**Kick-off: servomotor with angled connectors**

Builders of handling and packaging machines want a compact servomotor for screw and belt axes, some of them vertical. Motors stand side by side in tight rows, so cables must leave along the motor. We plan 10,000 a year.

**Performance**
- 3.17 N m at standstill, 11.5 N m peak, 6,000 rpm, 1.25 kW.
- Drive supply: three phases up to 480 V, plus 24 V and 5 V.
- With power off, hold at least 5 N m.
- After a power cut, still know the position over at least 2,000 turns.
- Warn the drive before the winding overheats.

**Interfaces**
- Flange IEC 60072 FF100: spigot 80 j6, 3 high; four 7 mm holes on a 100 mm circle, for M6 cap screws.
- Shaft end 19 k6 x 40, smooth, with an M6 centre thread.
- Two M23 x 1 cable connections, power and feedback. The fitter sets each cable to leave toward the shaft or toward the rear, without opening the motor.

**Loads:** 450 N radial at the middle of the shaft end; 170 N axial, either way.

**Limits**
- Motors at 95 mm pitch.
- At most 200 mm behind the flange face, and 140 mm high over the connectors.
- At most 5 kg.
- IP54, coolant splash, 40 °C air.

**Cost:** 320 euros ex works, with everything above included.

**Our shop:** we are a motor builder with our own foundry, press shop and winding. Heavy sections come out porous from our pressure dies. Assembly is by hand, with ordinary bench presses, and we have no staff to develop precision sub-units.

**Design reasoning**

## What the ratings ask

At 6,000 rpm, 1.25 kW is 1,250 / 628 = 2.0 N m. The 3.17 N m therefore applies at standstill, and iron loss may take the difference at speed.

The radial load acts 20 mm ahead of the flange face. The bearing centres lie 10 and 109.5 mm behind it, so the front bearing carries 450 x 129.5 / 99.5 = 586 N and the rear one 136 N. At the shaft end's root the bending stress is 450 x 20 / (π x 19³ / 32) = 13 MPa.

## Fitting the torque between four screw heads

The customer's M6 heads, 10 mm across, sit on a 50 mm radius. An 83 mm barrel leaves them 50 - 41.5 - 5 = 3.5 mm as they slide along it. A 90 mm barrel would touch them, although the pitch allows it. So torque has to come from length.

With a 43 mm bore and a 58 mm stack, the gap shear is 3.17 / (2π x 0.0215² x 0.058) = 19 kPa continuous and 68 kPa at peak. The first is moderate for a potted winding.

| Choice | Taken | Alternative, and why it loses |
|---|---|---|
| Stator | Twelve separate teeth, wound outside the motor | One-piece ring: the winding needle must work through a 2.2 mm slot opening and keep a lane free of copper |
| Brake | Behind the rear bearing | Ahead of the winding: its leads must pass the potted stator, and service means pulling the rotor |
| Connectors | Swivelling elbows, side by side | Upright: 140 - 84 leaves 56 mm for connector, plug and cable bend. In line: a 57.5 mm pad on a 31 mm casting |
| Encoder mount | Flat spring arm | Rigid: shaft run-out loads the encoder's bearing |

## Winding and rotor

Ten poles face twelve teeth. Each tooth carries 42 turns of 0.71 mm wire, and four coils make a phase. At an estimated 0.75 N m/A, standstill takes 3.17 / 0.75 = 4.2 A. The voltage between phases at full speed is 0.75 x 628 / √3 = 272 V, well below 480 V. A board over the rear coil ends joins the coils in star. Three thermistor beads, one per phase, trip at 155 °C.

The rotor carries twenty magnets, 3 mm thick, under a 0.3 mm glass band, with 0.5 mm running clearance. At 6,000 rpm each 6.3 g magnet pulls 0.0063 x 0.0192 x 628² = 48 N. Ten in a row load the band with 480 / 2π = 76 N, or 9 MPa over 28.6 x 0.3 mm.

Cost decides the sheets. The core's flux is steady, so it takes plain 1 mm steel. The stator sees 500 Hz and takes 0.5 mm electrical steel; thinner sheet would run cooler but cost more.

## One fixed bearing, one sliding

The front 6005 is fixed in the housing by a bevelled circlip, which takes up its end play. The rear 6202 slides as the shaft warms. A wave washer loads it with 90 N/mm x 1.1 mm = 99 N, and an O-ring keeps its outer ring from creeping. The rear bearing's hub, 41 mm across, reaches into the board's 45.4 mm bore, which saves length.

## Holding and position

We buy the brake and the encoder, as we have no staff to develop them. Six 55 N springs clamp a disc on two faces: 330 x 2 x 0.4 x 0.0226 = 6.0 N m. The coil's pull when hot and at low voltage is estimated at 480 N against those 330 N.

The encoder counts 4,096 turns. Its 0.3 mm arm is stiff in twist but yields sideways, with about 4 N for 0.05 mm of run-out.

## Pieces and processes at 10,000 a year

| Piece | Material | Process, and what it asks |
|---|---|---|
| Housing | A356 | Gravity die casting, as flange and rib corners are heavy; bores turned |
| Rear casting, cover | A380 | Pressure die casting; even walls and draft |
| Shaft | C45 | Turned, milled, seats ground |
| Stator lamination | M400-50A | Stamped; sheets interlock in the die |
| Rotor lamination, encoder carrier | DC01 | Stamped |
| Torque arm | 301 spring steel | Stamped |
| Balance plates | Brass C260 | Stamped, bored |
| Tooth insulator | PPS-GF40 | Moulded; one shape for both ends |
| Lead bush | PA6-GF30 V0 | Moulded |
| Slot liner | Aramid-faced PET film, class F | Die-cut, folded |
| Cover gasket | FKM | Die-cut, self-adhesive |
| Connection board | Polyimide glass | Printed circuit, drilled and routed |

Also bought: bearings, magnets, M23 receptacles, plugs, pins, seals and fasteners.

## Leads and seals

Power and brake leads drop through one connector foot, feedback and thermistor leads through the other. The winding and thermistor leads go forward through a window in the rear casting to keyed plugs, and the encoder harness runs back over the brake. Earth has its own screw.

O-rings seal the housing joint, the connector feet and the mouths; a gasket seals the cover. The connector feet's inner screws lie outside their seals, so a keel under the pad keeps those holes blind.

## Assembly and service

1. Wind the teeth, slide them into a ring, and solder the board on.
2. Bond the ring into the housing and pot it.
3. Build the rotor. Press the rear bearing on, then the brake's hub, with the shaft's output end on an anvil. That press needs an estimated 7 to 10 kN, which would cross the front bearing's balls if the motor were held by its housing instead.
4. Fit the front bearing, the rotor and the wired rear end. Plug the winding in.
5. Fit the brake with its coil live, so that its disc is free to find the hub's teeth. Add carrier, encoder and cover.

Taking the cover off gives access to the encoder, and then to the brake. The potted winding is not repairable.

## Check against the brief

- **3.17 and 11.5 N m, 1.25 kW:** to be tested. Losses at full speed are estimated at 118 W of the 125 W that the motor can shed in 40 °C air, a thin margin. Friction of bearings and seals isn't in them and must be worked out; beyond 7 W, the stator needs thinner sheet.
- **6,000 rpm, 480 V:** met: 272 V induced leaves 208 V for the winding's drop, and glass tape bears far more than 9 MPa. The brake runs on the 24 V, the encoder on the 5 V.
- **Holding:** met, 6.0 N m against 5, while friction stays above 0.34; the brake's maker must confirm that.
- **Position:** met, 4,096 turns.
- **Overheating signal:** to be tested. Each phase has a bead that trips at 155 °C, which the class F liners and the polyimide board stand. Plain PET and FR4, both good for about 130 °C, would be 25 K past their limit before the trip. But 155 °C is class F's limit too: if coils run hotter than their beads, 145 °C beads must replace these.
- **Flange, shaft end, M23 threads:** met: 80 j6 x 3, four 7 mm holes on 100 mm; 19 k6 x 40, M6; M23 x 1.
- **450 N and 170 N:** met for shaft strength, 13 MPa where notched C45 bears over 100; bearing life to be tested. With a catalogue rating near 11 kN, radial load alone gives (11,000 / 586)³ x 10⁶ / 360,000 = 18,000 h at full speed, and 170 N thrust plus the washer's 99 N shortens that: 0.56 x 586 + 1.8 x 269 = 812 N, or 6,900 h. The buyer must name the life needed. An inward push above about 100 N overcomes the washer, and the shaft moves by the front bearing's play; whether screw axes stand that is also to be asked.
- **Pitch:** met, 84 mm body. An elbow turned sideways reaches 57 mm from the centre plane, so neighbours are set one at a time, before the plugs go on.
- **Length and height:** met, 181 and 124.5 mm.
- **Mass:** met, 4.0 kg nominal; the pieces are estimated to add up to 4.3 kg.
- **Cable direction:** met; each elbow turns half a turn outward from front to rear.
- **IP54:** to be tested. Only the front bearing's own lip seals the shaft exit; if it leaks, a shaft seal must be added.
- **40 °C air:** to be tested. The 125 W belong to a class F winding, 105 K above the air, so 118 W bring it to 40 + 105 x 118 / 125 = 139 °C on average. Hot spots may lie 10 K higher, at 149 °C, which is 6 K below the class's 155 °C. Plain PET liners and an FR4 board would fall 19 K short, so the liners are aramid-faced film of class F and the board is polyimide glass, at a higher price. The heat run is still to be done.
- **320 euros:** not costed; parts and hours must be added up before release. Plain rotor sheet, 0.5 mm stator sheet, one insulator for both ends and bought sub-units serve it.

design.py (build123d, millimetres) builds the pieces and their assembly, and ends with product, the parts list, where each made piece names the folder of its shop programs. Its other words: bodies: what moves as one, the first standing still; joins: how the copies of a body hold; joints: a tree, each at 0 in the pose drawn; after: joints that move first; holds_by: the pair that keeps a setting, or hand, or load; stops: copies that meet at the end of a range; springs: their two ends; cables: drawn only; order: each copy with the way it comes from, and how far; show: about six seconds of the product at work; stands: false if it is held, hung or bolted down; mounted: what a wall, door or bench holds; in_place: wound, tied or threaded where it sits; carries: the load of its use; yearly: how many are made in a year; spec: the ratings, loads, sizes and flows of such a product; drives: what moves each axis; tools: tool points with their payload. Part 1 of 3:

FILE: design.py
"""Synchronous servomotor, 84 mm flange: 12 teeth, 10 poles, holding brake, multiturn encoder, two swivelling M23 receptacles."""

import functools
import math

from build123d import *


# Pieces on the motor's axis have z along the shaft and y toward the receptacles.
# A name that ends in _Z is a station on that axis, from the flange face; the body lies at negative z.

# Housing: the ribs' corners and the flange are too thick for a pressure die, so it is gravity die-cast
# Flange to IEC 60072 FF100: spigot 80 j6, four holes of 7 on a circle of 100
SQUARE = 84
HALF = SQUARE / 2
FLANGE_T, FLANGE_R = 8.5, 4
SPIGOT_D, SPIGOT_H = 80, 3
BOLT_CIRCLE, BOLT_HOLE = 100, 7
HOUSING_L = 110.5
RIB_W = 50  # each flat, between the corner reliefs
EDGE_R, ROOT_R, RELIEF_R = 2, 1.5, 3
BARREL_D, BARREL_Z, BARREL_NOSE = 83, -30, 2.5
LEAD_IN = 0.5
CORE_DRAFT = 2  # degrees, on cored faces
RECESS_IN, RECESS_OUT = 56, 73  # ring recess in the spigot's face
FRONT_WALL = 5
HUB_D, HUB_L, LIP_D = 54, 20, 43  # front bearing hub
ROOM_D, POCKET_W, HUB_RIB = 66.5, 43.6, 3  # cored room round the hub
WINDING_ROOM_D, WINDING_ROOM_DRAFT, WINDING_ROOM_Z = 72.6, 0.3, -33  # cored
STATOR_BORE = 77
RECESS_D, RECESS_L, BORE_MOUTH = 79, 8, 1  # takes the rear casting's pilot; both bores begin with a cone
DOWEL_D, DOWEL_FIT = 3, 0.02  # ISO 2338, pressed into reamed holes
STATOR_DOWEL_Z, STATOR_DOWEL_L, STATOR_DOWEL_IN = -92, 4, 0.8  # stands into the bore and clocks the stator; the rating label covers it
JOINT_SCREW_AT = (38, 21.5)
JOINT_THREAD_L, JOINT_HOLE_L = 8, 10.5  # M4

# Rear casting
REAR_Z, REAR_L = -HOUSING_L, 31
REAR_FLANGE_T = 3.8
SKIN_DRAFT, REAR_INSET = 0.6, 0.05
SIDE_RIB_W = 35.4
PAD_W, PAD_SETBACK, PAD_ROOT_R, PAD_STOCK = 62, 1.5, 5, 0.7
SCALLOP_D, SCALLOP_L = 8, 13.7  # a joint screw is laid in here from the side
PILOT_D, PILOT_L, PILOT_BORE = RECESS_D - 0.04, 7.5, 73.8  # its land bears over 4, ahead of the O-ring
SEAL_D, SEAL_CORD = 76, 1.5  # O-ring on the pilot
SEAL_GROOVE_D, SEAL_GROOVE_W, SEAL_GROOVE_AT = 76.6, 2, 1
WEB_AT, WEB_T = 6.2, 3  # behind the joint face
REAR_HUB_D, REAR_HUB_H, WEB_BORE = 41, PILOT_L, 27  # the web's bore pilots the brake
CREEP_GROOVE_D = 37.4  # an O-ring in the seat centres the sliding outer ring when warm, and keeps it from creeping
BAY_D, BAY_W, BAY_R = 75.4, 46, 3  # room for the brake, and for the wires under the pad
MOUTH_D, MOUTH_L = 76.2, 4.1  # takes the cover's pilot lugs
WINDOW_W, WINDOW_FLOOR, WINDOW_AT = 44.6, 22.5, 2.5  # the leads pass the web here
BOSS_D, BOSS_AT = 8.5, 2.8  # brake bosses
EARTH_AT, LOW_BOSS_AT = (26.5, -3), 4.3  # bosses of the earth screw and the brake's dowel
BRAKE_DOWEL_R, BRAKE_DOWEL_ANGLE, BRAKE_DOWEL_L = 28.5, 210, 8
SAVER_AT, SAVER_D, SAVER_L = (20.5, -37.5), 4.7, 21  # cored holes in the bottom rib's corners
WIRE_HOLE, WIRE_HOLE_L = 16, 7  # under each receptacle
PAD_THREAD_L, PAD_HOLE_L = 4.3, 5.1  # M2.5
KEEL_W, KEEL_FLOOR = 17, 35.2  # keeps the inner foot screws' holes blind, as they lie outside the seals
REBATE_W, REBATE_DEPTH = 2.5, 1.15  # round the bay, for the cover's gasket
MOUTH_BEVEL = REBATE_DEPTH + 0.3
COVER_THREAD_L, COVER_HOLE_L = 6.5, 8  # M2.5

# Cover and its gasket
GASKET_T, GASKET_W, GASKET_PLAY = 1.5, 1.7, 0.1  # self-adhesive; squeezed by 23% when the cover meets the casting
COVER_Z, COVER_L, COVER_FLANGE_T = REAR_Z - REAR_L, 39.5, 3.5
COVER_INSET = 0.3  # its flange meets the drafted end of the rear casting
CUP_D, CUP_FLATS, CUP_RIB_W, CUP_END_R, CUP_DRAFT = 80.6, 81, 32, 7.5, 1.4
COVER_WALL, COVER_ID = 2.3, 76.4
LUG_D, LUG_W, LUG_H, LUG_T = MOUTH_D - 0.1, 5, 3.8, 2.2  # pilot lugs
LUG_ANGLES = (0, 180, 270)
COVER_SCREWS = [(side * x, y) for x, y in ((28, 33.7), (21.5, -38)) for side in (1, -1)]
COVER_HOLE, COVER_SINK_D = 2.9, 5
COVER_SEATS = [COVER_FLANGE_T if y > 0 else COVER_FLANGE_T - 1.3 for _, y in COVER_SCREWS]  # the lower heads are sunk flush

# Stator: twelve interlocked stacks of single-tooth laminations
TEETH, STACK_L, SHEET = 12, 58, 0.5
LAYERS = round(STACK_L / SHEET)
STACK_Z = -41
STACK_END_Z = STACK_Z - STACK_L
STATOR_D, STATOR_ID = STATOR_BORE - 0.1, 43  # the play is the bond line; it is cured at 130 C, so the housing grips it at any working heat
TOOTH_W, SHOE_W = 6.8, 9
SHOE_TIP, SLOT_IN, SLOT_OUT = 21.9, 23, 33.3  # along the tooth, from the axis
KEY_AT, KEY_R, KEY_STAND, KEY_PLAY = 36.4, 0.8, 0.55, 0.03  # the rib's round head stands off the joint, and locks in the neighbour's groove
NOTCH_W, NOTCH_DEPTH, NOTCH_R = DOWEL_D + 0.1, 0.9, 0.25  # along each stack's back; one takes the housing's dowel
INTERLOCKS = [((27, 0), 0), ((35.6, 5), 90), ((35.6, -5), 90)]  # place and direction, along the flux
INTERLOCK_L, INTERLOCK_W, INTERLOCK_H = 3, 1, 0.25  # the die presses each sheet's sheared bridges into the sheet before
PEG_AT, PEG_D, PEG_L, PEG_HOLE = 34.2, 1.5, 2.5, 1.6
# A liner wraps each coil side. Its flaps are closed over the wound coil, so that two layers part neighbouring phases.
LINER_T, LINER_R, FLAP_PLAY, FLAP_LAP = 0.2, 0.6, 0.02, 2.5
LINER_STAND = 2.8  # beyond each end of the stack: 3 from wire to core, round the liner's end
LINER_L, LAP_H = STACK_L + 2 * LINER_STAND, LINER_STAND + 0.1
SADDLE_H, SADDLE_R, SADDLE_WALL, CHEEK_H = 3.6, 0.7, 1.8, 7.7  # tooth insulator
CHEEK_IN, CHEEK_OUT, CHEEK_WIDTHS = 22, 35.3, (10.6, 15)
COIL_IN, COIL_STEP, COIL_BUILDS = 23.7, 3, (2.2, 2.9, 3.6)  # 42 turns in three steps of 3, 4 and 5 nested layers, 0.79 over the enamel
COIL_OUT, COIL_R = COIL_IN + COIL_STEP * len(COIL_BUILDS), SADDLE_H - LINER_STAND
TERMINAL_AT, TERMINAL_D, TERMINAL_L, TERMINAL_FLOOR, TERMINAL_FIT = (33.9, 2.3), 1.2, 9, 1.7, 0.01  # two pins in each rear insulator
WRAP_D, WRAP_L, WRAP_FLOOR, WRAP_ROOM = 2.8, 2.2, 5.2, 7.8  # the wire's start and finish: three turns on a pin, in a gap of the outer cheek
BOARD_D, BOARD_ID, BOARD_T = 71, 45.4, 2
BOARD_Z = STACK_END_Z - CHEEK_H
TERMINAL_HOLE, LEAD_HOLE, PTC_HOLE = 1.6, 1.6, 3.3
PTC_ANGLES = {"V": 135, "U": 195, "W": 255}  # each bead lies in the vee between the two coil ends of one phase
PTC_D, PTC_L, PTC_FROM, PTC_AT = 3, 6, 26.9, 5.9  # over its sleeve; from the axis, and behind the stack
POT_RIM_L, POT_CAP_D, POT_CAP_L = 2.5, 72.2, 11.5  # behind the stack: the resin buries the board and its solder joints

# Keyed plugs inside the motor: deep, wide, high
WINDING_PLUG, THERMISTOR_PLUG, BRAKE_PLUG, ENCODER_PLUG = (9, 14.4, 5.8), (8, 4, 2.6), (3.6, 5, 4.4), (4, 11, 6)
PLUG_PLAY, PLUG_BARB = 0.1, 0.45
WINDING_SOCKET_AT, THERMISTOR_SOCKET_AT = (0, 27), (-13, 24.3)  # on the board; their plugs come through the web's window
SOCKET_H, SOCKET_FLOOR, SOCKET_WALL, SOCKET_PITCH = 7, 1.5, 1, 5

# Rotor
POLES, MAGNET_ROWS = 10, 2
CORE_SHEET = 1  # the core's flux is steady, so plain sheet will do
CORE_LAYERS = round(STACK_L / CORE_SHEET)  # nominal: the core is stacked to height under the press, with a sheet more or less
CORE_SCATTER = CORE_SHEET / 2
CORE_D, MAGNET_T, MAGNET_W, MAGNET_L, BAND_T = 35.4, 3, 9.6, 28.6, 0.3
MAGNET_Z = STACK_Z - (STACK_L - MAGNET_ROWS * MAGNET_L) / 2  # the end play takes up the stack's tolerance
POLE_RIB_W, POLE_RIB_H = 1.2, 0.8
CORE_HOLE_D, CORE_HOLE_AT = 3, 14.2
NIB_W, NIB_H = 4, 1.2  # the laminations' own key
PLATE_D, PLATE_T, PLATE_CHAMFER = 41, 2.5, 0.3

# Shaft. Output end to IEC 60072: 19 k6 x 40, centre thread DIN 332 M6
OUTPUT_D, OUTPUT_L = 19, 40
OUTPUT_THREAD_L, OUTPUT_HOLE_L = 16, 20
FRONT_BEARING, FRONT_BEARING_Z = (25, 47, 12, 32), -4  # 6005: bore, outside, width, inner ring; its journal is the output end's shoulder
REAR_BEARING, REAR_BEARING_Z = (15, 35, 11, 21.4), -104  # 6202
CREEP_Z = REAR_BEARING_Z - REAR_BEARING[2] / 2
JOURNAL_FIT, FRONT_SEAT_FIT = 0.01, 0.02  # k6, N7
COLLAR_D, CORE_SEAT_D, NECK_D, HUB_SEAT_D, TAIL_D, STUB_D = 29, 22, 19, 12, 11, 8
PLATE_FIT, HUB_FIT, CORE_PLAY, SLIP = 0.04, 0.03, 0.06, 0.02  # two press fits, bond line and sliding fit
STUB_Z, STUB_L, STUB_THREAD_L, STUB_HOLE_L = -155.5, 10, 10, 13  # M4
KEY_W, KEY_L, KEY_DEPTH = 4, 10, 2.5  # DIN 6885 A
# Circlips to DIN 471 and 472: groove diameter, groove width, thickness, lug, back, plier hole, gap
FRONT_CLIP = (23.9, 1.3, 1.2, 4.4, 3, 2, 4.2)
HUB_CLIP = (11.5, 1.1, 1, 3.3, 1.8, 1.7, 3.3)
# The bore's circlip is bevelled: it wedges out along the groove's slanted flank until the outer ring is tight on its shoulder, and takes up 0.27
BORE_CLIP = (50.5, 1.5, 1.75, 6.4, 4.4, 2.5, 7.3)
BEVEL, BEVEL_FROM, BORE_CLIP_D, GROOVE_UNDER = 15, 46.4, 49.5, 0.3  # degrees; diameters; how far the groove runs behind the bearing's face
WAVE_D, WAVE_ID, WAVE_T, WAVE_H = 34.6, 29, 0.5, 1.7  # 2.8 high when free: 90 N/mm, 100 N

# Brake: 6 springs x 55 N x 2 faces x 0.4 x 22.6 mm = 6 N m.
# At 130 C and 24 V less 10% its coil has 360 ampere-turns, and pulls with 480 N against the springs' 330; it opens a gap worn to 0.25
BRAKE_Z, BRAKE_D, BRAKE_L, BRAKE_BORE = -120.5, 66, 31, 24
BRAKE_PILOT_D, BRAKE_PILOT_L = WEB_BORE - 0.04, 4.2
BRAKE_SCREW_R, BRAKE_SCREW_ANGLE, BRAKE_HOLE = 29, 30, 4.3
FIXED_T, DISC_T, ARMATURE_T, AIR_GAP = 3, 4.5, 4.5, 0.2
ARMATURE_D, DISC_D, LINING_ID, SPACER_D = 65, 50, 40, 7
MAGNET_BODY_Z = BRAKE_Z - FIXED_T - DISC_T - ARMATURE_T - AIR_GAP
BODY_BORE, CLIP_ROOM_D, CLIP_ROOM_L = 14, 20, 3
BRAKE_COIL_ID, BRAKE_COIL_D, COIL_POCKET_L = 34, 49, 14
BACK_HOLE, BACK_HOLE_L = 4.06, 2  # for the carrier's pegs, and the tips of the arm's screws
DUST_RING_T, DUST_RING_L = 0.7, 15  # shuts the lining's dust in, and the leads out
SPRING_D, SPRING_WIRE, SPRING_AT, SPRINGS, POCKET_L = 5.6, 1, 28.5, 6, 13  # eight active coils, 17.4 long when free and 13.2 fitted
OUTLET_ANGLE, OUTLET_Z, OUTLET, OUTLET_FLOOR = 71, -145.5, (2.6, 7, 7), 0.6  # the coil's potted lead-out is a socket: high, wide, long
HUB_Z, BRAKE_HUB_L, SPLINE_D, SPLINE_ROOT, SPLINE_W, SPLINES = -119, 13, 22, 19.6, 2.6, 12
SPLINE_PLAY, SPLINE_NOSE = 0.06, 1

# Encoder and its mounting
CARRIER_Z, CARRIER_T, CARRIER_D, CARRIER_WINDOW, CARRIER_WINDOW_R = BRAKE_Z - BRAKE_L, 3, 68, 35, 5
CARRIER_PEG_R, CARRIER_PEG_ANGLES, CARRIER_PEG_D, CARRIER_PEG_H = 28, (75, 240), 4, 1.5  # half-shears, which centre and clock it on the brake
ARM_Z, ARM_T, ARM_BLADE_W, ARM_SLIT, ARM_POST_W = CARRIER_Z - CARRIER_T, 0.3, 0.7, 1, 2
ARM_TAB_W, ARM_NECK_W, ARM_PAD_D, ARM_BORE = 6.5, 4, 5, 13
ARM_SCREW_R, ENCODER_SCREW_R = 23.5, 14
ARM_HOLE, SMALL_HOLE = 3.4, 2.7  # for M3 and M2.5
ENCODER_Z, ENCODER_D, ENCODER_L, ENCODER_FOOT = ARM_Z - ARM_T, 37.5, 22, 1
ENCODER_BASE_L, ENCODER_HUB_D, ENCODER_HUB_L, ENCODER_BOARD_T = 8, 13, 14, 1.6
SOCKET_ANGLE, SOCKET_Z = 116, -169.5
CAP_HOLE, CAP_WALL, STOPPER_D, STOPPER_T = 8, 1, 11, 0.8  # the way to the centre screw, and what shuts it

# Receptacles: M23 x 1, feet 26 square with screws on a square of 19.8; z is up, the mouth looks along x
SWIVEL_Z, SWIVEL_SPACING = -125.5, 31.5
FOOT_W, FOOT_T, FOOT_R, FOOT_PITCH, FOOT_SCREW_L = 26, 2.5, 2.5, 19.8, 6
FOOT_BOSS_W, FOOT_H, FOOT_RELIEF_D, FOOT_RECESS = 25.2, 13, 5.4, (12, 0.8, 3)  # a recess in each side: wide, deep, high
FOOT_SEAL_D, FOOT_SEAL_CORD = 20, 1.5
BUSH_ID, BUSH_L, BUSH_RIM_D, BUSH_RIM_T = 14, 3.8, 17.8, 1  # lines the hole in the pad
SWIVEL_D, SWIVEL_FLOOR, SHELL_BORE = 19, 5, 18.4
SNAP_AT, SNAP_WIRE, SNAP_GAP = 7.5, 1, 3  # a wire ring in the foot springs into the elbow's groove
ELBOW_D, SHELL_D, SHELL_H, SHELL_L = 25.6, 27.2, 26.7, 21.8
SPINE_W, SPINE_BACK, SPINE_TOP = 12, 15.2, 40.5
SEAM_STEP = (6.5, 9.5)
SHELL_RIBS, FLAT_X, FLAT_W, FLAT_DEPTH = (40, 60, 120), 10, 6.5, 0.75  # degrees from the top, on each side
THREAD_D, THREAD_DEPTH, THREAD_FROM, MOUTH_X = 23, 0.45, 28, 41
MOUTH_SEAL_X, MOUTH_SEAL_D, MOUTH_SEAL_CORD = 26.4, 21, 1.5
INSERT_X, INSERT_L, PIN_X, PIN_L = 14, 13, 12, 26
BEAD_AT, BEAD_H, BEAD_W = 5, 0.3, 1.5  # the insert snaps into the barrel, and each contact into the insert
CLOSING_X, CLOSING_SEAT, CLOSING_FLOOR = -11.5, 39.1, 30.2  # the screw that closes the two halves
POWER_PINS = {"U": (4.8, -1.6), "W": (0, -5.4), "V": (-4.8, -1.6), "PE": (0, 0)}  # 2 mm contacts
BRAKE_PINS = [(-1.8, 5.6), (-4.6, 3.6), (1.8, 5.6), (4.6, 3.6)]  # 1 mm contacts, two of them spare
SWIVEL_IN, SWIVEL_OUT = 10, 210  # degrees until it meets its neighbour; alone it would turn through 270

LABEL_Z, LABEL_SIDE, LABEL_R, LABEL_T = -15.2, 32, 2, 0.15
RATING_Z, RATING_L, RATING_W = -65, 60, 36

DOWN = (Align.CENTER, Align.CENTER, Align.MAX)
UP = (Align.CENTER, Align.CENTER, Align.MIN)
BACKWARD = Plane.XY.rotated((0, 180, 0))


def polar(radius, degrees):
    return radius * math.cos(math.radians(degrees)), radius * math.sin(math.radians(degrees))


def lean(depth, degrees):
    return depth * math.tan(math.radians(degrees))


def corners(x, y):
    return [(x, y), (-x, y), (-x, -y), (x, -y)]


BOLTS = [polar(BOLT_CIRCLE / 2, 45 + 90 * k) for k in range(4)]
JOINT_SCREWS = corners(*JOINT_SCREW_AT)
BRAKE_SCREWS = [polar(BRAKE_SCREW_R, BRAKE_SCREW_ANGLE + 120 * k) for k in range(3)]
BRAKE_SPRINGS = [polar(SPRING_AT, 360 / SPRINGS * k) for k in range(SPRINGS)]
BRAKE_DOWEL = polar(BRAKE_DOWEL_R, BRAKE_DOWEL_ANGLE)
CARRIER_PEGS = [polar(CARRIER_PEG_R, angle) for angle in CARRIER_PEG_ANGLES]
ARM_SCREWS = [(ARM_SCREW_R, 0), (-ARM_SCREW_R, 0)]
ENCODER_SCREWS = [(0, ENCODER_SCREW_R), (0, -ENCODER_SCREW_R)]
FOOT_SCREWS = corners(FOOT_PITCH / 2, FOOT_PITCH / 2)
SWIVELS = [(side * SWIVEL_SPACING / 2, SWIVEL_Z - REAR_Z) for side in (1, -1)]  # x and z on the rear casting
SIGNAL_PINS = [(0, 0), *[polar(3, 90 + 72 * k) for k in range(5)], *[polar(6.2, 270 + 360 / 11 * k) for k in range(11)]]
TOOTH_ANGLES = [360 / TEETH * k for k in range(TEETH)]
TERMINALS = [(TERMINAL_AT[0], side * TERMINAL_AT[1]) for side in (-1, 1)]
PHASE_PINS = {phase: (WINDING_SOCKET_AT[0] + side * SOCKET_PITCH, WINDING_SOCKET_AT[1]) for phase, side in (("U", 1), ("W", 0), ("V", -1))}


def turned(*points):
    """A solid of revolution about z through (radius, z) points."""
    with BuildPart(mode=Mode.PRIVATE) as solid:
        with BuildSketch(Plane.XZ):
            Polygon(*points, align=None)
        revolve(axis=Axis.Z)
    return solid.part


def ring(outer, inner, length):
    """A plain ring that reaches back from z = 0."""
    with BuildPart(mode=Mode.PRIVATE) as solid:
        Cylinder(outer / 2, length, align=DOWN)
        Cylinder(inner / 2, length, align=DOWN, mode=Mode.SUBTRACT)
    return solid.part


def blind_hole(d, thread_l, tap_drill, depth):
    """A tapped hole that goes down from z = 0: the thread, the drilled rest and the drill's point."""
    return turned((0, 0), (d / 2, 0), (d / 2, -thread_l), (tap_drill / 2, -thread_l), (tap_drill / 2, -depth), (0, -depth - lean(tap_drill / 2, 20)))


def radius_of(vertex):
    return math.hypot(vertex.X, vertex.Y)


def bevel_z(diameter):
    """The bore circlip's bevel and the groove's slanted flank, from the bearing's face."""
    return BORE_CLIP[2] - lean((diameter - BEVEL_FROM) / 2, BEVEL)


# ---------------------------------------------------------------- castings


def housing_outline(barrel):
    """The square with its four corner reliefs, with or without the stator's barrel in them."""
    with BuildSketch(mode=Mode.PRIVATE) as outline:
        Rectangle(SQUARE, RIB_W)
        Rectangle(RIB_W, SQUARE)
        if barrel:
            Circle(BARREL_D / 2)
        roots = [v for v in outline.vertices() if radius_of(v) < HALF]
        edges = [v for v in outline.vertices() if radius_of(v) > HALF]
        fillet(roots, ROOT_R if barrel else RELIEF_R)
        fillet(edges, EDGE_R)
    return outline.sketch


def rear_outline(inset, top):
    """Barrel, side ribs, bottom rib and the receptacles' pad."""
    with BuildSketch(mode=Mode.PRIVATE) as outline:
        Circle(BARREL_D / 2 - inset)
        Rectangle(SQUARE - 2 * inset, SIDE_RIB_W - 2 * inset)
        Rectangle(RIB_W - 2 * inset, HALF - inset, align=(Align.CENTER, Align.MAX))
        Rectangle(PAD_W - 2 * inset, top, align=(Align.CENTER, Align.MIN))
        below = [v for v in outline.vertices() if v.Y < SIDE_RIB_W / 2 + 1]
        fillet([v for v in outline.vertices() if SIDE_RIB_W / 2 + 1 < v.Y < top - 1], PAD_ROOT_R + inset)
        fillet([v for v in below if radius_of(v) < HALF], ROOT_R + inset)
        fillet([v for v in below if radius_of(v) > HALF], EDGE_R - inset)
    return outline.sketch


def bay_outline():
    with BuildSketch(mode=Mode.PRIVATE) as outline:
        with Locations((0, BAY_D / 4 + 0.2)):
            RectangleRounded(BAY_W, BAY_D / 2 + 0.4, BAY_R)
        Circle(BAY_D / 2)
        fillet([v for v in outline.vertices() if abs(radius_of(v) - BAY_D / 2) < 0.01 and v.Y > 1], BAY_R)
    return outline.sketch


def round_the_bay(margin):
    with BuildSketch(mode=Mode.PRIVATE) as outline:
        add(bay_outline())
        offset(amount=margin)
    return outline.sketch


def cup_outline():
    with BuildSketch(mode=Mode.PRIVATE) as outline:
        Circle(CUP_D / 2)
        Rectangle(CUP_FLATS, CUP_RIB_W)
        Rectangle(CUP_RIB_W, CUP_FLATS / 2, align=(Align.CENTER, Align.MIN))
        roots = [v for v in outline.vertices() if radius_of(v) < CUP_FLATS / 2]
        edges = [v for v in outline.vertices() if radius_of(v) > CUP_FLATS / 2]
        fillet(roots, ROOT_R)
        fillet(edges, EDGE_R)
    return outline.sketch


@functools.cache
def housing_skin():
    with BuildPart(mode=Mode.PRIVATE) as skin:
        with BuildSketch():
            RectangleRounded(SQUARE, SQUARE, FLANGE_R)
        extrude(amount=-FLANGE_T)
        extrude(housing_outline(barrel=False), amount=-HOUSING_L)
        with BuildSketch(Plane.XZ) as nose:
            Polygon((0, BARREL_Z), (BARREL_D / 2 - BARREL_NOSE - 3, BARREL_Z), (BARREL_D / 2, BARREL_Z - 1), (BARREL_D / 2, -HOUSING_L), (0, -HOUSING_L), align=None)
            fillet(nose.vertices().group_by(Axis.X)[-1].sort_by(Axis.Y)[-1], BARREL_NOSE)
        revolve(axis=Axis.Z)
        with BuildSketch(Plane.XY.offset(-HOUSING_L)):
            add(housing_outline(barrel=True))
        extrude(amount=HOUSING_L + BARREL_Z - BARREL_NOSE - 1)
    return skin.part


@functools.cache
def housing_room():
    """What the core leaves free round the front hub: a ring, four pockets in the flats, and ribs between them."""
    depth = -WINDING_ROOM_Z - FRONT_WALL
    hub = HUB_D / 2
    with BuildPart(mode=Mode.PRIVATE) as room:
        with BuildSketch(Plane.XY.offset(WINDING_ROOM_Z)) as outline:
            Rectangle(SQUARE, POCKET_W)
            Rectangle(POCKET_W, SQUARE)
            Circle(WINDING_ROOM_D / 2 - 0.3, mode=Mode.INTERSECT)
            Circle(ROOM_D / 2)
            fillet([v for v in outline.vertices() if radius_of(v) > ROOM_D / 2 + 0.1], EDGE_R)
        extrude(amount=depth, taper=CORE_DRAFT)
        fillet(room.edges().group_by(Axis.Z)[-1], 0.8)
        add(turned((0, 0), (hub + lean(HUB_L, CORE_DRAFT), 0), (hub, 1 - HUB_L), (hub - 1, -HUB_L), (0, -HUB_L)), mode=Mode.SUBTRACT)
        with BuildSketch(Plane.XY.offset(2 - HUB_L)):
            Rectangle(SQUARE, HUB_RIB, rotation=45)
            Rectangle(SQUARE, HUB_RIB, rotation=-45)
        extrude(amount=HUB_L, taper=-CORE_DRAFT, mode=Mode.SUBTRACT)
    return room.part


def spigot_recess():
    inner, outer = RECESS_IN / 2, RECESS_OUT / 2
    return turned((inner - 1, SPIGOT_H + 1), (inner + 0.5, 0), (outer - 0.5, 0), (outer + 1, SPIGOT_H + 1))


@functools.cache
def make_housing():
    seat, groove, spigot, bore, recess = (FRONT_BEARING[1] - FRONT_SEAT_FIT) / 2, BORE_CLIP[0] / 2, SPIGOT_D / 2, STATOR_BORE / 2, RECESS_D / 2
    shoulder, groove_back = FRONT_BEARING_Z - FRONT_BEARING[2], FRONT_BEARING_Z - GROOVE_UNDER
    flank = [(r, FRONT_BEARING_Z + bevel_z(2 * r)) for r in (seat, groove)]
    with BuildPart() as housing:
        add(housing_skin())
        add(turned((0, 0), (spigot, 0), (spigot, SPIGOT_H - LEAD_IN), (spigot - LEAD_IN, SPIGOT_H), (0, SPIGOT_H)))
        add(spigot_recess(), mode=Mode.SUBTRACT)
        add(housing_room(), mode=Mode.SUBTRACT)
        # bearing seat with its circlip groove and shoulder
        add(turned((0, SPIGOT_H), (seat + LEAD_IN, SPIGOT_H), (seat, SPIGOT_H - LEAD_IN), *flank, (groove, groove_back),
                   (seat, groove_back), (seat, shoulder), (LIP_D / 2, shoulder), (LIP_D / 2, -HUB_L), (0, -HUB_L)), mode=Mode.SUBTRACT)
        # stator bore with its shoulder, and the recess for the pilot
        add(turned((0, WINDING_ROOM_Z), (WINDING_ROOM_D / 2, WINDING_ROOM_Z), (WINDING_ROOM_D / 2 + WINDING_ROOM_DRAFT, STACK_Z), (bore, STACK_Z),
                   (bore, RECESS_L + BORE_MOUTH - HOUSING_L), (recess, RECESS_L - HOUSING_L), (recess, BORE_MOUTH - HOUSING_L), (recess + LEAD_IN, -HOUSING_L),
                   (0, -HOUSING_L)), mode=Mode.SUBTRACT)
        with Locations(Location((HALF, 0, STATOR_DOWEL_Z), (0, 90, 0))):
            Cylinder((DOWEL_D - DOWEL_FIT) / 2, STATOR_DOWEL_L, align=DOWN, mode=Mode.SUBTRACT)
        with Locations(*BOLTS):
            Cylinder(BOLT_HOLE / 2, FLANGE_T, align=DOWN, mode=Mode.SUBTRACT)
        joint_hole = blind_hole(4, JOINT_THREAD_L, 3.3, JOINT_HOLE_L)
        with Locations(*[Location((x, y, -HOUSING_L), (180, 0, 0)) for x, y in JOINT_SCREWS]):
            add(joint_hole, mode=Mode.SUBTRACT)
    return housing.part


@functools.cache
def rear_skin():
    with BuildPart(mode=Mode.PRIVATE) as skin:
        with BuildSketch(BACKWARD):
            add(housing_outline(barrel=True))
        extrude(amount=REAR_FLANGE_T, taper=SKIN_DRAFT)
        with BuildSketch(BACKWARD.offset(PAD_SETBACK)):
            add(rear_outline(REAR_INSET, HALF + PAD_STOCK))
        extrude(amount=REAR_L - PAD_SETBACK, taper=SKIN_DRAFT)
    return skin.part


@functools.cache
def rear_keel():
    with BuildPart(mode=Mode.PRIVATE) as keel:
        with BuildSketch(BACKWARD.offset(WINDOW_AT)):
            with Locations((0, (KEEL_FLOOR + HALF) / 2)):
                RectangleRounded(KEEL_W, HALF - KEEL_FLOOR, ROOT_R)
        extrude(amount=REAR_L - MOUTH_L - WINDOW_AT, taper=CORE_DRAFT / 2)
    return keel.part


@functools.cache
def rear_window():
    """The leads' way through the web."""
    roof = BAY_D / 2 - 0.3
    with BuildPart(mode=Mode.PRIVATE) as window:
        with BuildSketch(Plane.XY.offset(-WEB_AT - WEB_T - 1)):
            with Locations((0, (WINDOW_FLOOR + roof) / 2)):
                RectangleRounded(WINDOW_W, roof - WINDOW_FLOOR, BAY_R)
        extrude(amount=WEB_AT + WEB_T + 1 - WINDOW_AT, taper=CORE_DRAFT / 2)
        add(rear_keel(), mode=Mode.SUBTRACT)
    return window.part


@functools.cache
def rear_rooms():
    """The cored rooms in front of the web and behind it, less the hub and the bosses."""
    hub, wall, back = REAR_HUB_D / 2, PILOT_BORE / 2, -WEB_AT - WEB_T
    with BuildPart(mode=Mode.PRIVATE) as front:
        with BuildSketch(Plane.XZ) as section:
            top = REAR_HUB_H + 1
            Polygon((hub, top), (hub + lean(top + WEB_AT, CORE_DRAFT), -WEB_AT), (wall - lean(PILOT_L + WEB_AT, CORE_DRAFT), -WEB_AT),
                    (wall + lean(top - PILOT_L, CORE_DRAFT), top), align=None)
            fillet(section.vertices().group_by(Axis.Y)[0], 1)
        revolve(axis=Axis.Z)
        with Locations(*[(x, y, -BOSS_AT) for x, y in BRAKE_SCREWS], *[(x, y, -LOW_BOSS_AT) for x, y in (EARTH_AT, BRAKE_DOWEL)]):
            Cone(BOSS_D / 2 + 0.4, BOSS_D / 2, WEB_AT, align=DOWN, mode=Mode.SUBTRACT)
        with Locations(*[(side * SAVER_AT[0], SAVER_AT[1], 1) for side in (1, -1)]):
            Cone(SAVER_D / 2 - lean(SAVER_L + 1, CORE_DRAFT), SAVER_D / 2, SAVER_L + 1, align=DOWN)
        add(rear_keel(), mode=Mode.SUBTRACT)
    with BuildPart(mode=Mode.PRIVATE) as bay:
        with BuildSketch(Plane.XY.offset(-REAR_L)):
            add(bay_outline())
        extrude(amount=REAR_L + back, taper=CORE_DRAFT / 2)
        fillet(bay.edges().group_by(Axis.Z)[-1], 0.5)
        with Locations(*[(x, y, BRAKE_Z - REAR_Z) for x, y in BRAKE_SCREWS]):
            Cone(BOSS_D / 2, BOSS_D / 2 + 0.4, WEB_T, align=UP, mode=Mode.SUBTRACT)
        add(rear_keel(), mode=Mode.SUBTRACT)
    return front.part, bay.part


@functools.cache
def make_rear_casting():
    pilot, groove, seat, mouth = PILOT_D / 2, SEAL_GROOVE_D / 2, REAR_BEARING[1] / 2 + 0.005, MOUTH_D / 2
    groove_top, bevel = SEAL_GROOVE_AT + SEAL_GROOVE_W, MOUTH_BEVEL
    with BuildPart() as rear:
        add(rear_skin())
        with Locations((0, HALF, -REAR_L / 2)):
            Box(SQUARE, 2, REAR_L, align=(Align.CENTER, Align.MIN, Align.CENTER), mode=Mode.SUBTRACT)  # the pad is milled flat
        # pilot with its O-ring groove, and the bearing's hub
        add(turned((0, 0), (pilot, 0), (pilot, SEAL_GROOVE_AT), (groove, SEAL_GROOVE_AT), (groove, groove_top), (pilot, groove_top), (pilot, PILOT_L - LEAD_IN),
                   (pilot - LEAD_IN, PILOT_L), (0, PILOT_L)))
        for room in (*rear_rooms(), rear_window()):
            add(room, mode=Mode.SUBTRACT)
        add(turned((0, REAR_HUB_H), (seat + LEAD_IN, REAR_HUB_H), (seat, REAR_HUB_H - LEAD_IN), (seat, -WEB_AT), (WEB_BORE / 2, -WEB_AT),
                   (WEB_BORE / 2, LEAD_IN - WEB_AT - WEB_T), (WEB_BORE / 2 + LEAD_IN, -WEB_AT - WEB_T), (0, -WEB_AT - WEB_T)), mode=Mode.SUBTRACT)
        with Locations((0, 0, CREEP_Z - REAR_Z)):
            Cylinder(CREEP_GROOVE_D / 2, SEAL_GROOVE_W, mode=Mode.SUBTRACT)
        add(turned((0, MOUTH_L - REAR_L), (mouth, MOUTH_L - REAR_L), (mouth, bevel - REAR_L), (mouth + bevel, -REAR_L), (0, -REAR_L)), mode=Mode.SUBTRACT)
        with BuildSketch(Plane.XY.offset(-REAR_L)):
            add(round_the_bay(REBATE_W))
        extrude(amount=REBATE_DEPTH, mode=Mode.SUBTRACT)
        with Locations(*JOINT_SCREWS):
            Cylinder(4.5 / 2, REAR_FLANGE_T, align=DOWN, mode=Mode.SUBTRACT)
        with Locations(*[(x, y, -REAR_FLANGE_T) for x, y in JOINT_SCREWS]):
            Cylinder(SCALLOP_D / 2, SCALLOP_L, align=DOWN, mode=Mode.SUBTRACT)
        with Locations(*BRAKE_SCREWS):
            Cylinder(4 / 2, REAR_L / 2, align=DOWN, mode=Mode.SUBTRACT)
        with Locations(EARTH_AT):
            Cylinder(3 / 2, REAR_L / 2, align=DOWN, mode=Mode.SUBTRACT)
        with Locations(BRAKE_DOWEL):
            Cylinder((DOWEL_D - DOWEL_FIT) / 2, REAR_L / 2, align=DOWN, mode=Mode.SUBTRACT)
        cover_hole = blind_hole(2.5, COVER_THREAD_L, 2.05, COVER_HOLE_L)
        with Locations(*[Location((x, y, -REAR_L), (180, 0, 0)) for x, y in COVER_SCREWS]):
            add(cover_hole, mode=Mode.SUBTRACT)
        pad_hole = blind_hole(2.5, PAD_THREAD_L, 2.05, PAD_HOLE_L)
        with Locations(*[Location((x, HALF, z), (-90, 0, 0)) for x, z in SWIVELS]):
            Cylinder(WIRE_HOLE / 2, WIRE_HOLE_L, align=DOWN, mode=Mode.SUBTRACT)
            with Locations(*FOOT_SCREWS):
                add(pad_hole, mode=Mode.SUBTRACT)
    return rear.part


@functools.cache
def cover_room():
    """The cup's inside."""
    mouth, depth = COVER_ID / 2, COVER_L - COVER_WALL
    with BuildPart(mode=Mode.PRIVATE) as room:
        with BuildSketch(Plane.XZ) as section:
            Polygon((0, 0), (mouth, 0), (mouth - lean(depth, CUP_DRAFT), -depth), (0, -depth), align=None)
            fillet(section.vertices().group_by(Axis.Y)[0].sort_by(Axis.X)[-1], CUP_END_R - COVER_WALL)
        revolve(axis=Axis.Z)
    return room.part


def cover_ribs():
    """Three ribs inside the cup, which stand out of it as pilot lugs."""
    with BuildPart(mode=Mode.PRIVATE) as ribs:
        with BuildSketch(BACKWARD.offset(-LUG_H)):
            for angle in LUG_ANGLES:
                with Locations(Location(polar(LUG_D / 2, angle), angle)):
                    Polygon((-LUG_T, LUG_W / 2), (-LUG_T, -LUG_W / 2), (LUG_T, -LUG_W / 2 - 3 * LUG_T), (LUG_T, LUG_W / 2 + 3 * LUG_T), align=None)
        extrude(amount=COVER_L + LUG_H - COVER_WALL, taper=-CUP_DRAFT)
    return ribs.part


@functools.cache
def make_cover():
    straight = COVER_L - COVER_FLANGE_T - CUP_END_R
    outline = cup_outline()

    def section(z, inset):
        return Pos(0, 0, z) * scale(outline, 1 - 2 * inset / CUP_D, about=(0, 0, 0), mode=Mode.PRIVATE)

    waist = lean(straight, CUP_DRAFT)
    wall = [section(-COVER_FLANGE_T, 0), section(CUP_END_R - COVER_L, waist)]
    end = [section(CUP_END_R - COVER_L - rise, waist + CUP_END_R - run) for run, rise in (polar(CUP_END_R, 15 * k) for k in range(7))]
    lug = LUG_D / 2
    with BuildPart() as cover:
        with BuildSketch(BACKWARD):
            add(rear_outline(COVER_INSET, HALF))
        extrude(amount=COVER_FLANGE_T, taper=CUP_DRAFT)
        loft(wall, ruled=True)
        loft(end)
        add(cover_room(), mode=Mode.SUBTRACT)
        add(cover_ribs() & turned((0, LUG_H), (lug - LEAD_IN, LUG_H), (lug, LUG_H - LEAD_IN), (lug, 0), (lug + 1, 0), (lug + 1, CUP_END_R - COVER_L), (lug - LUG_T, COVER_WALL - COVER_L), (0, COVER_WALL - COVER_L)))
        with Locations(*COVER_SCREWS):
            Cylinder(COVER_HOLE / 2, COVER_FLANGE_T, align=DOWN, mode=Mode.SUBTRACT)
        with Locations(*[(x, y, -seat) for (x, y), seat in zip(COVER_SCREWS, COVER_SEATS) if seat < COVER_FLANGE_T]):
            Cylinder(COVER_SINK_D / 2, COVER_FLANGE_T, align=DOWN, mode=Mode.SUBTRACT)
    return cover.part


def make_gasket():
    with BuildPart() as gasket:
        with BuildSketch():
            add(round_the_bay(REBATE_W - GASKET_PLAY))
            add(round_the_bay(REBATE_W - GASKET_PLAY - GASKET_W), mode=Mode.SUBTRACT)
        extrude(amount=GASKET_T)
    return gasket.part


def make_label():
    with BuildPart() as label:
        with BuildSketch() as triangle:
            RegularPolygon(LABEL_SIDE / math.sqrt(3), 3, rotation=180)
            fillet(triangle.vertices(), LABEL_R)
        extrude(amount=LABEL_T)
    return label.part


def make_rating_label():
    with BuildPart() as label:
        with BuildSketch():
            RectangleRounded(RATING_L, RATING_W, LABEL_R)
        extrude(amount=LABEL_T)
    return label.part


# ---------------------------------------------------------------- stator; each tooth points along -x, to the axis


def segment_outline():
    half = 180 / TEETH
    with BuildSketch(mode=Mode.PRIVATE) as outline:
        Circle(STATOR_D / 2)
        Circle(STATOR_ID / 2, mode=Mode.SUBTRACT)
        Polygon((0, 0), polar(STATOR_D, -half), polar(STATOR_D, half), align=None, mode=Mode.INTERSECT)
        slot = [(0, SHOE_W / 2), (SHOE_TIP, SHOE_W / 2), (SLOT_IN, TOOTH_W / 2), (SLOT_OUT, TOOTH_W / 2), (SLOT_OUT, SLOT_OUT), (0, SLOT_OUT)]
        Polygon(*slot, align=None, mode=Mode.SUBTRACT)
        Polygon(*[(x, -y) for x, y in reversed(slot)], align=None, mode=Mode.SUBTRACT)
        fillet([v for v in outline.vertices() if abs(v.X - SLOT_OUT) < 0.01 and abs(v.Y) < TOOTH_W], LINER_R)
        with Locations(Rot(0, 0, half) * Pos(KEY_AT, KEY_STAND)):
            Circle(KEY_R)
        with Locations(Rot(0, 0, -half) * Pos(KEY_AT, KEY_STAND)):
            Circle(KEY_R + KEY_PLAY, mode=Mode.SUBTRACT)
        with Locations((STATOR_D / 2, 0)):
            RectangleRounded(2 * NOTCH_DEPTH, NOTCH_W, NOTCH_R, mode=Mode.SUBTRACT)
    return outline.sketch


def interlock_bridges(z):
    """What the interlocks push out under the plane at z."""
    end = INTERLOCK_L / 2
    with BuildPart(mode=Mode.PRIVATE) as bridges:
        for (x, y), angle in INTERLOCKS:
            with BuildSketch(Location((x, y, z), (0, 0, angle)) * Plane.XZ.location):
                Polygon((-end, 0), (INTERLOCK_H - end, -INTERLOCK_H), (end - INTERLOCK_H, -INTERLOCK_H), (end, 0), align=None)
            extrude(amount=INTERLOCK_W / 2, both=True)
    return bridges.part


def make_stator_lamination():
    with BuildPart() as lamination:
        with BuildSketch():
            add(segment_outline())
            with Locations((PEG_AT, 0)):
                Circle(PEG_HOLE / 2, mode=Mode.SUBTRACT)
        extrude(amount=SHEET)
        add(interlock_bridges(0))
        add(interlock_bridges(SHEET), mode=Mode.SUBTRACT)
    return lamination.part


def liner_path():
    """The middle of the film: short flap, shoe, tooth (its face is y = 0), yoke, long flap."""
    half, near, far = 180 / TEETH, LINER_T / 2, SLOT_OUT - SLOT_IN - LINER_T / 2

    def flap(x, layer):
        return x, lean(SLOT_IN + x, half) - TOOTH_W / 2 - (layer * (LINER_T + FLAP_PLAY) - LINER_T / 2) / math.cos(math.radians(half))

    return [flap(FLAP_LAP, 2), flap(near, 2), (near, near), (far, near), flap(far, 1), flap(0, 1)]


@functools.cache
def make_slot_liner():
    with BuildPart() as liner:
        with BuildSketch():
            with BuildLine():
                FilletPolyline(*liner_path(), radius=LINER_R - LINER_T / 2)
            trace(line_width=LINER_T)
        extrude(amount=LINER_L / 2, both=True)
    return liner.part


def liner_rebates():
    with BuildPart(mode=Mode.PRIVATE) as rebates:
        with Locations(*[((SLOT_IN + SLOT_OUT) / 2, side * TOOTH_W) for side in (1, -1)]):
            Box(SLOT_OUT - SLOT_IN + 0.2, TOOTH_W, LAP_H, align=UP)
    return rebates.part


@functools.cache
def make_tooth_insulator():
    """A cored saddle between two cheeks, standing on the end of a stack."""
    with BuildPart() as insulator:
        with BuildSketch(Plane.YZ.offset(CHEEK_IN + 0.5)) as saddle:
            Rectangle(TOOTH_W, SADDLE_H, align=(Align.CENTER, Align.MIN))
            fillet(saddle.vertices().group_by(Axis.Y)[-1], SADDLE_R)
        extrude(amount=COIL_OUT - CHEEK_IN)
        with BuildSketch():
            with Locations(((CHEEK_IN + COIL_IN) / 2, 0)):
                Rectangle(COIL_IN - CHEEK_IN, CHEEK_WIDTHS[0])
        extrude(amount=CHEEK_H, taper=1)
        with BuildSketch():
            Circle(CHEEK_OUT)
            with Locations((COIL_OUT, 0)):
                Rectangle(CHEEK_OUT, CHEEK_WIDTHS[1], align=(Align.MIN, Align.CENTER), mode=Mode.INTERSECT)
        extrude(amount=CHEEK_H, taper=1)
        add(liner_rebates(), mode=Mode.SUBTRACT)
        with BuildSketch():
            with Locations(((COIL_IN + COIL_OUT) / 2 - 0.5, 0)):
                RectangleRounded(COIL_OUT - COIL_IN - 1, TOOTH_W - 2 * SADDLE_WALL, LINER_R)
        extrude(amount=SADDLE_H - SADDLE_WALL, taper=1, mode=Mode.SUBTRACT)
        with BuildSketch(Plane.XY.offset(WRAP_FLOOR)):
            with Locations((TERMINAL_AT[0], 0)):
                Rectangle(2 * WRAP_D, WRAP_ROOM)
        extrude(amount=CHEEK_H, taper=-1, mode=Mode.SUBTRACT)
        with Locations(*[(x, y, TERMINAL_FLOOR) for x, y in TERMINALS]):
            Cylinder((TERMINAL_D - TERMINAL_FIT) / 2, CHEEK_H, align=UP, mode=Mode.SUBTRACT)
        with Locations((PEG_AT, 0)):
            Cone(PEG_D / 2 - 0.1, PEG_D / 2, PEG_L, align=DOWN)
    return insulator.part


@functools.cache
def make_terminal_pin():
    """Pointed at both ends: the 24 pins find the board's holes, and locate it."""
    pin = TERMINAL_D / 2
    return turned((0, 0), (0.6 * pin, 0), (pin, 0.3), (pin, TERMINAL_L - 0.7), (0.3 * pin, TERMINAL_L), (0, TERMINAL_L))


@functools.cache
def make_coil():
    width, length = TOOTH_W + 2 * LINER_T, STACK_L + 2 * SADDLE_H
    with BuildPart() as coil:
        for step, build in enumerate(COIL_BUILDS):
            with BuildSketch(Plane.YZ.offset(COIL_IN + step * COIL_STEP)):
                RectangleRounded(width + 2 * build, length + 2 * build, COIL_R + build)
                RectangleRounded(width, length, COIL_R, mode=Mode.SUBTRACT)
            extrude(amount=COIL_STEP)
        with Locations(*[(x, y, -STACK_L / 2 - WRAP_FLOOR) for x, y in TERMINALS]):
            Cylinder(WRAP_D / 2, WRAP_L, align=DOWN)
            Cylinder(TERMINAL_D / 2 + SLIP, WRAP_L, align=DOWN, mode=Mode.SUBTRACT)
    return coil.part


# From the middle of a stack
LINER_PLACES = [Rot(turn, 0, 0) * Pos(SLOT_IN, TOOTH_W / 2, 0) for turn in (0, 180)]
INSULATOR_PLACES = [Rot(turn, 0, 0) * Pos(0, 0, STACK_L / 2) for turn in (0, 180)]
TERMINAL_PLACES = [INSULATOR_PLACES[1] * Pos(x, y, TERMINAL_FLOOR) for x, y in TERMINALS]
PTC_PLACES = [Rot(0, 0, angle) * Location((PTC_FROM, 0, -STACK_L / 2 - PTC_AT), (0, 90, 0)) for angle in PTC_ANGLES.values()]
WINDING_SOCKET_PLACE, THERMISTOR_SOCKET_PLACE = (Plane((x, y, -STACK_L / 2 - CHEEK_H - BOARD_T), x_dir=(0, 0, -1), z_dir=(0, 1, 0)).location
                                                 for x, y in (WINDING_SOCKET_AT, THERMISTOR_SOCKET_AT))


def make_potting():
    """Resin, drawn in under vacuum: in the slots, round both sets of coil ends and over the board, about the middle of the stack."""
    half, bore = STACK_L / 2, STATOR_ID / 2
    front = half + WINDING_ROOM_Z - STACK_Z
    with BuildPart() as tooth:
        extrude(segment_outline(), amount=half, both=True)
        add(interlock_bridges(-half))
        add(make_coil())
        add([place * make_tooth_insulator() for place in INSULATOR_PLACES])
        add([place * make_terminal_pin() for place in TERMINAL_PLACES])
    with BuildPart() as potting:
        add(turned((bore, front), (WINDING_ROOM_D / 2, front), (WINDING_ROOM_D / 2 + WINDING_ROOM_DRAFT, half), (KEY_AT - 1, half), (KEY_AT - 1, -half), (STATOR_BORE / 2, -half),
                   (STATOR_BORE / 2, -half - POT_RIM_L), (POT_CAP_D / 2, -half - POT_RIM_L), (POT_CAP_D / 2 - 0.2, -half - POT_CAP_L), (bore, -half - POT_CAP_L)))
        with BuildSketch():
            RegularPolygon(SLOT_OUT, TEETH, major_radius=False, rotation=180 / TEETH)
            RegularPolygon(SLOT_IN, TEETH, major_radius=False, rotation=180 / TEETH, mode=Mode.SUBTRACT)
        extrude(amount=LINER_L / 2, both=True, mode=Mode.SUBTRACT)
        add(Pos(0, 0, -half - CHEEK_H) * ring(BOARD_D, BOARD_ID, BOARD_T), mode=Mode.SUBTRACT)
        add([WINDING_SOCKET_PLACE * socket_block(WINDING_PLUG), THERMISTOR_SOCKET_PLACE * socket_block(THERMISTOR_PLUG)], mode=Mode.SUBTRACT)
        add([place * make_thermistor() for place in PTC_PLACES], mode=Mode.SUBTRACT)
        with Locations(*[(*polar(PTC_FROM + 1, angle), -half - CHEEK_H) for angle in PTC_ANGLES.values()]):
            Cylinder(PTC_D / 4, CHEEK_H - PTC_AT, align=UP, mode=Mode.SUBTRACT)  # the beads' leads, which run on under the board
        with PolarLocations(0, TEETH):
            add(tooth.part, mode=Mode.SUBTRACT)
    return potting.solids().sort_by(SortBy.VOLUME)[-1]


def board_holes():
    """Places on the board, which lies with its top face to the rear, so that its x is the motor's -x."""
    terminals = {(k, side): (-x, y) for k, angle in enumerate(TOOTH_ANGLES) for side in (-1, 1)
                 for x, y in [polar(math.hypot(*TERMINAL_AT), angle + side * math.degrees(math.atan2(TERMINAL_AT[1], TERMINAL_AT[0])))]}
    return terminals, {phase: (-x, y) for phase, (x, y) in PHASE_PINS.items()}, (-THERMISTOR_SOCKET_AT[0], THERMISTOR_SOCKET_AT[1])


def make_connection_board():
    terminals, leads, thermistor = board_holes()
    with BuildPart() as board:
        with BuildSketch():
            Circle(BOARD_D / 2)
            Circle(BOARD_ID / 2, mode=Mode.SUBTRACT)
            for places, hole in ((terminals.values(), TERMINAL_HOLE), (leads.values(), LEAD_HOLE), ([thermistor], PTC_HOLE)):
                with Locations(*places):
                    Circle(hole / 2, mode=Mode.SUBTRACT)
        extrude(amount=BOARD_T)
    return board.part


@functools.cache
def make_thermistor():
    with BuildPart() as thermistor:
        Cylinder(PTC_D / 2, PTC_L, align=UP)
        fillet(thermistor.edges().filter_by(GeomType.CIRCLE), 0.6)
    return thermistor.part

# ---------------------------------------------------------------- plugs and sockets; a plug is pulled out along x


def make_plug(size, more=0):
    deep, wide, high = size
    with BuildPart(mode=Mode.PRIVATE) as plug:
        with BuildSketch(Plane.YZ) as section:
            Rectangle(wide + more, high + more)
            chamfer(section.vertices().group_by(Axis.Y)[0], high / 4)  # it goes in one way round only
        extrude(amount=deep)
        with BuildSketch(Plane.XZ):  # its latch
            top = high / 2
            Polygon((0.3, top - 1), (1.6 + more, top - 1), (1.6 + more, top + PLUG_BARB + more), (1.3, top + PLUG_BARB + more), (0.3, top), align=None)
        extrude(amount=1.5 + more, both=True)
    return plug.part


def socket_block(size):
    with BuildPart(mode=Mode.PRIVATE) as block:
        Box(SOCKET_H, size[1] + 2 * SOCKET_WALL, size[2] + 2 * SOCKET_WALL, align=(Align.MIN, Align.CENTER, Align.CENTER))
    return block.part


def make_socket(size, posts, post_d):
    """It stands on the board, with its posts in the board's holes."""
    with BuildPart() as socket:
        add(socket_block(size))
        add(Pos(SOCKET_FLOOR, 0, 0) * make_plug(size, PLUG_PLAY), mode=Mode.SUBTRACT)
        with BuildSketch(Plane.YZ):
            with GridLocations(SOCKET_PITCH, 1, posts, 1):
                Circle(post_d / 2)
        extrude(amount=-BOARD_T)
    return socket.part


# ---------------------------------------------------------------- rotor


SHAFT_CHAMFER = 0.4
CORE_SEAT_END_Z = STACK_END_Z - CORE_SCATTER - PLATE_T - SHAFT_CHAMFER - 0.3  # the rear plate keeps its whole seat behind the longest core


def shaft_steps():
    """Diameter, front and rear station of each step, from the output end."""
    core_z = STACK_Z + PLATE_T
    collar_z, hub_end = FRONT_BEARING_Z - FRONT_BEARING[2], HUB_Z - BRAKE_HUB_L - HUB_CLIP[1] - 2
    return [(OUTPUT_D + JOURNAL_FIT, OUTPUT_L, 0), (FRONT_BEARING[0] + JOURNAL_FIT, 0, collar_z), (COLLAR_D, collar_z, core_z), (CORE_SEAT_D + PLATE_FIT, core_z, CORE_SEAT_END_Z),
            (NECK_D, CORE_SEAT_END_Z, REAR_BEARING_Z), (REAR_BEARING[0] + JOURNAL_FIT, REAR_BEARING_Z, HUB_Z), (HUB_SEAT_D + HUB_FIT, HUB_Z, hub_end),
            (TAIL_D, hub_end, STUB_Z), (STUB_D - SLIP, STUB_Z, STUB_Z - STUB_L)]


SHAFT_GROOVES = [(FRONT_CLIP[0], FRONT_BEARING_Z, FRONT_CLIP[1]), (HUB_CLIP[0], HUB_Z - BRAKE_HUB_L - HUB_CLIP[1], HUB_CLIP[1])]  # diameter, rear flank, width
KEY_Z = HUB_Z - BRAKE_HUB_L / 2
NIB_SLOT_W, NIB_SLOT_FLOOR = NIB_W + 0.1, CORE_SEAT_D / 2 - NIB_H - 0.1
NIB_SLOT_Z = (STACK_Z - NIB_SLOT_W / 2 + PLATE_T - 0.3, CORE_SEAT_END_Z)  # centres of its ends


def shaft_profile():
    """(radius, z) from the output end; each step has a lead-in on the side from which its part comes."""
    points = []
    for d, front, rear in shaft_steps():
        r = d / 2
        points += [(r - SHAFT_CHAMFER, front), (r, front - SHAFT_CHAMFER)] if front > STACK_Z + PLATE_T else [(r, front)]
        points += [(r, rear + SHAFT_CHAMFER), (r - SHAFT_CHAMFER, rear)] if rear <= STACK_Z + PLATE_T else [(r, rear)]
    return points


@functools.cache
def make_shaft():
    end = STUB_Z - STUB_L
    with BuildPart() as shaft:
        add(turned((0, OUTPUT_L), *shaft_profile(), (0, end)))
        for d, flank, width in SHAFT_GROOVES:
            add(Pos(0, 0, flank + width) * ring(COLLAR_D, d, width), mode=Mode.SUBTRACT)
        for place, d, thread_l, drill, depth in ((Pos(0, 0, OUTPUT_L), 6, OUTPUT_THREAD_L, 5, OUTPUT_HOLE_L), (Pos(0, 0, end) * Rot(180, 0, 0), 4, STUB_THREAD_L, 3.3, STUB_HOLE_L)):
            add(place * blind_hole(d, thread_l, drill, depth), mode=Mode.SUBTRACT)
            add(place * turned((0, 0), (0.7 * d, 0), (0, -lean(0.7 * d, 60))), mode=Mode.SUBTRACT)  # 60 degree centre
        with BuildSketch(Plane.ZX.offset(HUB_SEAT_D / 2 - KEY_DEPTH)):
            with Locations((KEY_Z, 0)):
                SlotOverall(KEY_L, KEY_W)
        extrude(amount=KEY_W, mode=Mode.SUBTRACT)
        with BuildSketch(Plane.ZX.offset(NIB_SLOT_FLOOR)):
            with Locations((sum(NIB_SLOT_Z) / 2, 0)):
                SlotCenterToCenter(NIB_SLOT_Z[0] - NIB_SLOT_Z[1], NIB_SLOT_W)
        extrude(amount=NIB_W, mode=Mode.SUBTRACT)
    return shaft.part


def make_rotor_lamination():
    with BuildPart() as lamination:
        with BuildSketch():
            Circle(CORE_D / 2)
            with PolarLocations(CORE_D / 2, POLES, 180 / POLES):
                RectangleRounded(2 * POLE_RIB_H, POLE_RIB_W, 0.3)  # these space the magnets
            Circle((CORE_SEAT_D + PLATE_FIT + CORE_PLAY) / 2, mode=Mode.SUBTRACT)
            with Locations((0, CORE_SEAT_D / 2)):
                RectangleRounded(NIB_W, 2 * NIB_H, 0.3)
            with PolarLocations(CORE_HOLE_AT, POLES):
                Circle(CORE_HOLE_D / 2, mode=Mode.SUBTRACT)
        extrude(amount=CORE_SHEET)
    return lamination.part


def make_magnet():
    with BuildPart() as magnet:
        with BuildSketch():
            Circle(CORE_D / 2 + MAGNET_T)
            Circle(CORE_D / 2, mode=Mode.SUBTRACT)
            Rectangle(CORE_D, MAGNET_W, align=(Align.MIN, Align.CENTER), mode=Mode.INTERSECT)
        extrude(amount=-MAGNET_L)
    return magnet.part


def make_rotor_band():
    return ring(CORE_D + 2 * (MAGNET_T + BAND_T), CORE_D + 2 * MAGNET_T, MAGNET_ROWS * MAGNET_L)


def make_balance_plate():
    with BuildPart() as plate:
        with BuildSketch():
            Circle(PLATE_D / 2)
            Circle(CORE_SEAT_D / 2, mode=Mode.SUBTRACT)
        extrude(amount=PLATE_T)
        chamfer(plate.edges().filter_by(GeomType.CIRCLE).group_by(Axis.Z)[-1].sort_by(SortBy.RADIUS)[0], PLATE_CHAMFER)
    return plate.part


# ---------------------------------------------------------------- bearings and fasteners


def ball_track(bore, outside):
    """Radius of the balls' circle, and of a ball."""
    return (bore + outside) / 4, 0.148 * (outside - bore)


def make_inner_ring(bore, outside, width, inner):
    track, ball = ball_track(bore, outside)
    with BuildPart() as race:
        Cylinder(inner / 2, width, align=UP)
        Hole(bore / 2)
        chamfer(race.edges().filter_by(GeomType.CIRCLE).group_by(SortBy.RADIUS)[0], LEAD_IN)
        with Locations((0, 0, width / 2)):
            Torus(track, ball + 0.02, mode=Mode.SUBTRACT)
    return race.part


def make_outer_ring(bore, outside, width, inner):
    track, ball = ball_track(bore, outside)
    wall, lip = track + 0.65 * ball, inner / 2 + 0.05
    with BuildPart() as race:
        add(turned((outside / 2 - LEAD_IN, 0), (outside / 2, LEAD_IN), (outside / 2, width - LEAD_IN), (outside / 2 - LEAD_IN, width), (wall, width), (wall, width - 0.3),
                   (lip, width - 0.3), (lip, width - 1.3), (wall, width - 1.3), (wall, 1.3), (lip, 1.3), (lip, 0.3), (wall, 0.3), (wall, 0)))
        with Locations((0, 0, width / 2)):
            Torus(track, ball)
    return race.part


def make_bore_circlip():
    groove, _, thick, lug, back, hole, gap = BORE_CLIP
    outer = BORE_CLIP_D / 2
    reach, across = outer - lug + hole, gap / 2 + hole
    turn = math.asin(across / reach)
    with BuildPart() as clip:
        with BuildSketch() as flat:
            Circle(outer + back)
            with Locations((0, -0.2 * back)):
                Circle(outer - 0.8 * back, mode=Mode.SUBTRACT)
            with Locations(Rot(0, 0, math.degrees(turn))), Locations((-gap / 4, -outer)):
                Rectangle(2 * hole + gap / 2, 2 * lug)
            mirror(about=Plane.YZ)
            Circle(outer, mode=Mode.INTERSECT)
            Rectangle(gap, groove, align=(Align.CENTER, Align.MAX), mode=Mode.SUBTRACT)
            fillet(flat.vertices(), 0.2 * back)
            with Locations(*[(side * across, -reach * math.cos(turn)) for side in (-1, 1)]):
                Circle(hole / 2, mode=Mode.SUBTRACT)
        extrude(amount=thick)
        add(turned((BEVEL_FROM / 2, thick), (groove / 2, bevel_z(groove)), (groove / 2, thick)), mode=Mode.SUBTRACT)
    return clip.part


def make_shaft_circlip(groove, _, thick, lug, back, hole, gap):
    inner, across = groove / 2, gap / 2 + hole
    with BuildPart() as clip:
        with BuildSketch():
            with Locations((0, 0.2 * back)):
                Circle(inner + 0.8 * back)
            with Locations((-across, -0.6 * inner), (across, -0.6 * inner)):
                Rectangle(2 * hole, inner + lug, align=(Align.CENTER, Align.MAX))
            Circle(inner + lug, mode=Mode.INTERSECT)
            Circle(inner, mode=Mode.SUBTRACT)
            Rectangle(gap, inner + 2 * lug, align=(Align.CENTER, Align.MAX), mode=Mode.SUBTRACT)
            down = math.sqrt((inner + lug - hole) ** 2 - across**2)
            with Locations((-across, -down), (across, -down)):
                Circle(hole / 2, mode=Mode.SUBTRACT)
        extrude(amount=thick)
    return clip.part


def make_wave_washer():
    wave = (WAVE_H - WAVE_T) / 2
    rims = [Edge.make_spline([(*polar(d / 2, a), wave + polar(wave, 3 * a)[0]) for a in range(0, 360, 10)], periodic=True) for d in (WAVE_ID, WAVE_D)]
    with BuildPart() as washer:
        extrude(Face.make_surface_from_curves(*rims), amount=WAVE_T, dir=(0, 0, 1))
    return washer.part


def make_key():
    with BuildPart() as key:
        with BuildSketch():
            SlotOverall(KEY_L, KEY_W)
        extrude(amount=KEY_W)
        chamfer(key.edges().filter_by(Plane.XY), 0.2)
    return key.part
